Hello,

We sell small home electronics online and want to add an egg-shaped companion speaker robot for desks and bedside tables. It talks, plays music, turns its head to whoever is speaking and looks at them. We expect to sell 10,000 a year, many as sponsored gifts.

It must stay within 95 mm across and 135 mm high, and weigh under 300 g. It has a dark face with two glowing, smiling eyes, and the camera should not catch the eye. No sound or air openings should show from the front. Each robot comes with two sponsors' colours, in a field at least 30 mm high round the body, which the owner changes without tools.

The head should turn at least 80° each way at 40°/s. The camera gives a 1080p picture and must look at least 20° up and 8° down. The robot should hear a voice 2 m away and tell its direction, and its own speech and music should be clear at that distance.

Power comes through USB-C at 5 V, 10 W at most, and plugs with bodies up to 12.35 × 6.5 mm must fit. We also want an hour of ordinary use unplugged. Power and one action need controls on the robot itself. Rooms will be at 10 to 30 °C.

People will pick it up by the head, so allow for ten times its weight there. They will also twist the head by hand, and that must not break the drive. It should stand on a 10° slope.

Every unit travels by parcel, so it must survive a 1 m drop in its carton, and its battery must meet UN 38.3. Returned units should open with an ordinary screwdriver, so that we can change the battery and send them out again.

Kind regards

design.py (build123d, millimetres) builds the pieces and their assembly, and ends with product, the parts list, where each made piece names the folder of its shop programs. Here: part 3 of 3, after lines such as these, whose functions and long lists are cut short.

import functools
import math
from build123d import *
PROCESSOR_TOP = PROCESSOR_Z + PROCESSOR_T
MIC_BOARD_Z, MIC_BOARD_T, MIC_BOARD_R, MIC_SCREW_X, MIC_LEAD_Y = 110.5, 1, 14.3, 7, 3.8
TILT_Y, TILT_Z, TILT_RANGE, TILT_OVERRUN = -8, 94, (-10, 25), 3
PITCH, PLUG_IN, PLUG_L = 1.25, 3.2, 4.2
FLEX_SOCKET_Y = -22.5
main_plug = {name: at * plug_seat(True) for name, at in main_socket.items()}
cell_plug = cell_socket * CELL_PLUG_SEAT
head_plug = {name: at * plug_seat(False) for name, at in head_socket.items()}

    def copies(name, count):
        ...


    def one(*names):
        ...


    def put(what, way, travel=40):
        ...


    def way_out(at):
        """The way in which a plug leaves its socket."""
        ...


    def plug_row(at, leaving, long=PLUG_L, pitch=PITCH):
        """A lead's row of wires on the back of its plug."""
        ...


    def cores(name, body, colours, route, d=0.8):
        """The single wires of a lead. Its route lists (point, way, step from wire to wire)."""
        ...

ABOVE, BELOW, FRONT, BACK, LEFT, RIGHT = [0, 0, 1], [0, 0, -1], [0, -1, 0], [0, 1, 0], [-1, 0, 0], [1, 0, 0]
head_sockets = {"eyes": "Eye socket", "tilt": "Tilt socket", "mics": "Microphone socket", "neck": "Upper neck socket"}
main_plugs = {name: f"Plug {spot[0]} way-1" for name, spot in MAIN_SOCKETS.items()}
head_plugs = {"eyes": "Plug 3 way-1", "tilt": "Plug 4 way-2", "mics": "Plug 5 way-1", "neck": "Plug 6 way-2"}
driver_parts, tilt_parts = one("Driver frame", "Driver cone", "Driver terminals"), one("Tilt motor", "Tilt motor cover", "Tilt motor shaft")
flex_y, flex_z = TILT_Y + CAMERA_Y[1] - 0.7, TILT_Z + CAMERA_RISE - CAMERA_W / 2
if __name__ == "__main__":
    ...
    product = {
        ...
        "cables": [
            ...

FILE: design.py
            *cores("microphone lead", "head", ("red", "black", "white", "yellow", "green"), [
                ((0, MIC_LEAD_Y, MIC_BOARD_Z - MIC_BOARD_T), BELOW, (-PITCH, 0, 0)), ((0, 11, 104), BACK, (-0.9, 0, 0)), ((-6.5, 17.5, 102.5), LEFT, (0, -0.9, 0)), ((-13, 11, 102), FRONT, (0.9, 0, 0)),
                ((-13, 3, 101.5), FRONT, (0.9, 0, 0)), ((-19, -2.5, 99), [-1, 0, -0.6], (0, -0.9, 0)), ((-24.3, 1.5, 92), [-0.2, 0.7, -1], (0, -1.1, 0)), plug_row(head_plug["mics"], False)]),
            {"name": "camera flexible lead", "d": 0.2, "finish": "#c8781e plastic", "through": [
                ["camera", [0, flex_y, flex_z], BELOW], ["camera", [0, flex_y + 2.5, flex_z - 2.8], [0, 1, -0.3]], ["head", [0, TILT_Y, 84], BELOW],
                ["head", [0, TILT_Y - 5, PROCESSOR_TOP + 1], FRONT], ["head", [0, FLEX_SOCKET_Y + 1, PROCESSOR_TOP + 1], FRONT]]},
        ],
        "order": [
            {"put": one("Waist")},
            put(one("Bearing outer ring", "Bearing inner ring"), ABOVE), put("Bearing retainer-1", ABOVE), put(copies("Retainer screw", 3), ABOVE),
            {"group": "microphones", "steps": [{"put": one("Microphone board")}, put(copies("Microphone membrane", 4), ABOVE)]},
            {"group": "dome", "steps": [
                {"put": one("Head dome")}, put("Visor-1", FRONT), put(copies("Microphone mesh", 4), ABOVE), put("Vent mesh-1", BACK), put(copies("Microphone boot", 4), BELOW, 50), put("@microphones", BELOW, 50), put(copies("Microphone board screw", 2), BELOW, 50)]},
            {"group": "processor", "steps": [{"put": one("Processor board")}, put(one("Camera socket", *head_sockets.values()), ABOVE)]},
            {"group": "camera", "steps": [{"put": one("Camera cradle")}, put("Camera-1", RIGHT)]},
            {"group": "mask", "steps": [{"put": one("Eye mask")}, put(copies("Diffuser", 2), BACK)]},
            # The cradle is pressed on in the open, with the motor's back on the bench; the pivot cheek then closes the unit.
            {"group": "tilt unit", "steps": [
                {"put": one("Motor cheek")}, put(tilt_parts, RIGHT), put(copies("Tilt motor screw", 2), RIGHT), put("@camera", LEFT), put("Pivot cheek-1", LEFT), put(copies("Spacer screw", 2), LEFT)]},
            {"group": "head", "steps": [
                {"put": one("Neck")}, put("Heat spreader-1", ABOVE), put("Thermal pad-1", ABOVE), put("@processor", ABOVE), put("Harness grommet-1", ABOVE),
                put("@tilt unit", ABOVE), put(copies("Cheek screw", 3), ABOVE), put("Eye board-1", FRONT), put("@mask", FRONT), put(copies("Eye screw", 2), FRONT),
                put(list(head_plugs.values()), ABOVE), put("@dome", ABOVE, 50), put(copies("Dome screw", 4), BELOW)]},
            put("@head", ABOVE), put("Hub gear-1", BELOW, 50), put(copies("Hub screw", 2), BELOW, 50), {"put": one("Cable tie"), "in_place": "tied"},
            {"group": "pan drive", "steps": [{"put": one("Pan motor", "Pan motor cover", "Pan motor shaft")}, put("Pinion-1", ABOVE)]},
            put("@pan drive", BELOW), put(copies("Pan motor screw", 2), BELOW),
            {"group": "main board", "steps": [
                {"put": one("Main board")}, put(one("Pan socket", "Lower neck socket"), ABOVE), put(one("Speaker socket", "Cell socket", "Link socket"), BELOW), put("Cell pad-2", BELOW),
                put(main_plugs["link"], way_out(main_plug["link"]), 5)]},
            {"group": "socket board", "steps": [{"put": one("Socket board")}, put(one("USB socket", "Link header") + copies("Push switch", 2), ABOVE)]},
            # The bowl lies beside the waist while the link lead is plugged into it.
            {"group": "bowl", "steps": [
                {"put": one("Bowl")}, put("Button strip-1", FRONT, 15), {"put": ["@socket board"], "path": [[0, -8, 0], [0, 0, 20]]}, put(copies("Socket board screw", 2), ABOVE), put("Plug 8 way-2", ABOVE)]},
            # The speaker's plug passes the lid's hole before the lid is glued. The waist lies beside the chassis while its two leads are plugged in.
            {"group": "chassis", "steps": [
                {"put": one("Sound chamber")}, put("Dust mesh-1", BELOW), put("Driver gasket-1", ABOVE), put(driver_parts, ABOVE), put(copies("Driver screw", 3), ABOVE),
                put("Chamber lid-1", ABOVE), {"put": one("Lead seal"), "in_place": "poured"}, put("Cell pad-1", ABOVE), put("Cell-1", ABOVE), put("@main board", ABOVE), put(copies("Main board screw", 3), ABOVE),
                *[put(main_plugs[name], way_out(main_plug[name]), 5) for name in ("speaker", "pan", "neck")], put("Cell plug-1", way_out(cell_plug), 6)]},
            put("@chassis", BELOW), put(copies("Chassis screw", 4), BELOW, 60),
            put("@bowl", BELOW), put(copies("Bowl screw", 4), BELOW), put("Foot ring-1", BELOW),
            put("Turquoise band-1", ABOVE), put("Yellow band-1", ABOVE),
        ],
        "show": [{"light": True, "seconds": 0.4}, {"move": {"pan": -40, "tilt": 20}, "seconds": 1.4}, {"move": {"tilt": -8}, "seconds": 1.4},
                 {"move": {"pan": 50, "tilt": 25}, "seconds": 3}, {"move": {"pan": 0, "tilt": 0}, "seconds": 1.7}],
        "spec": {"grams": 264, "volts": 5, "watts": 10},
    }
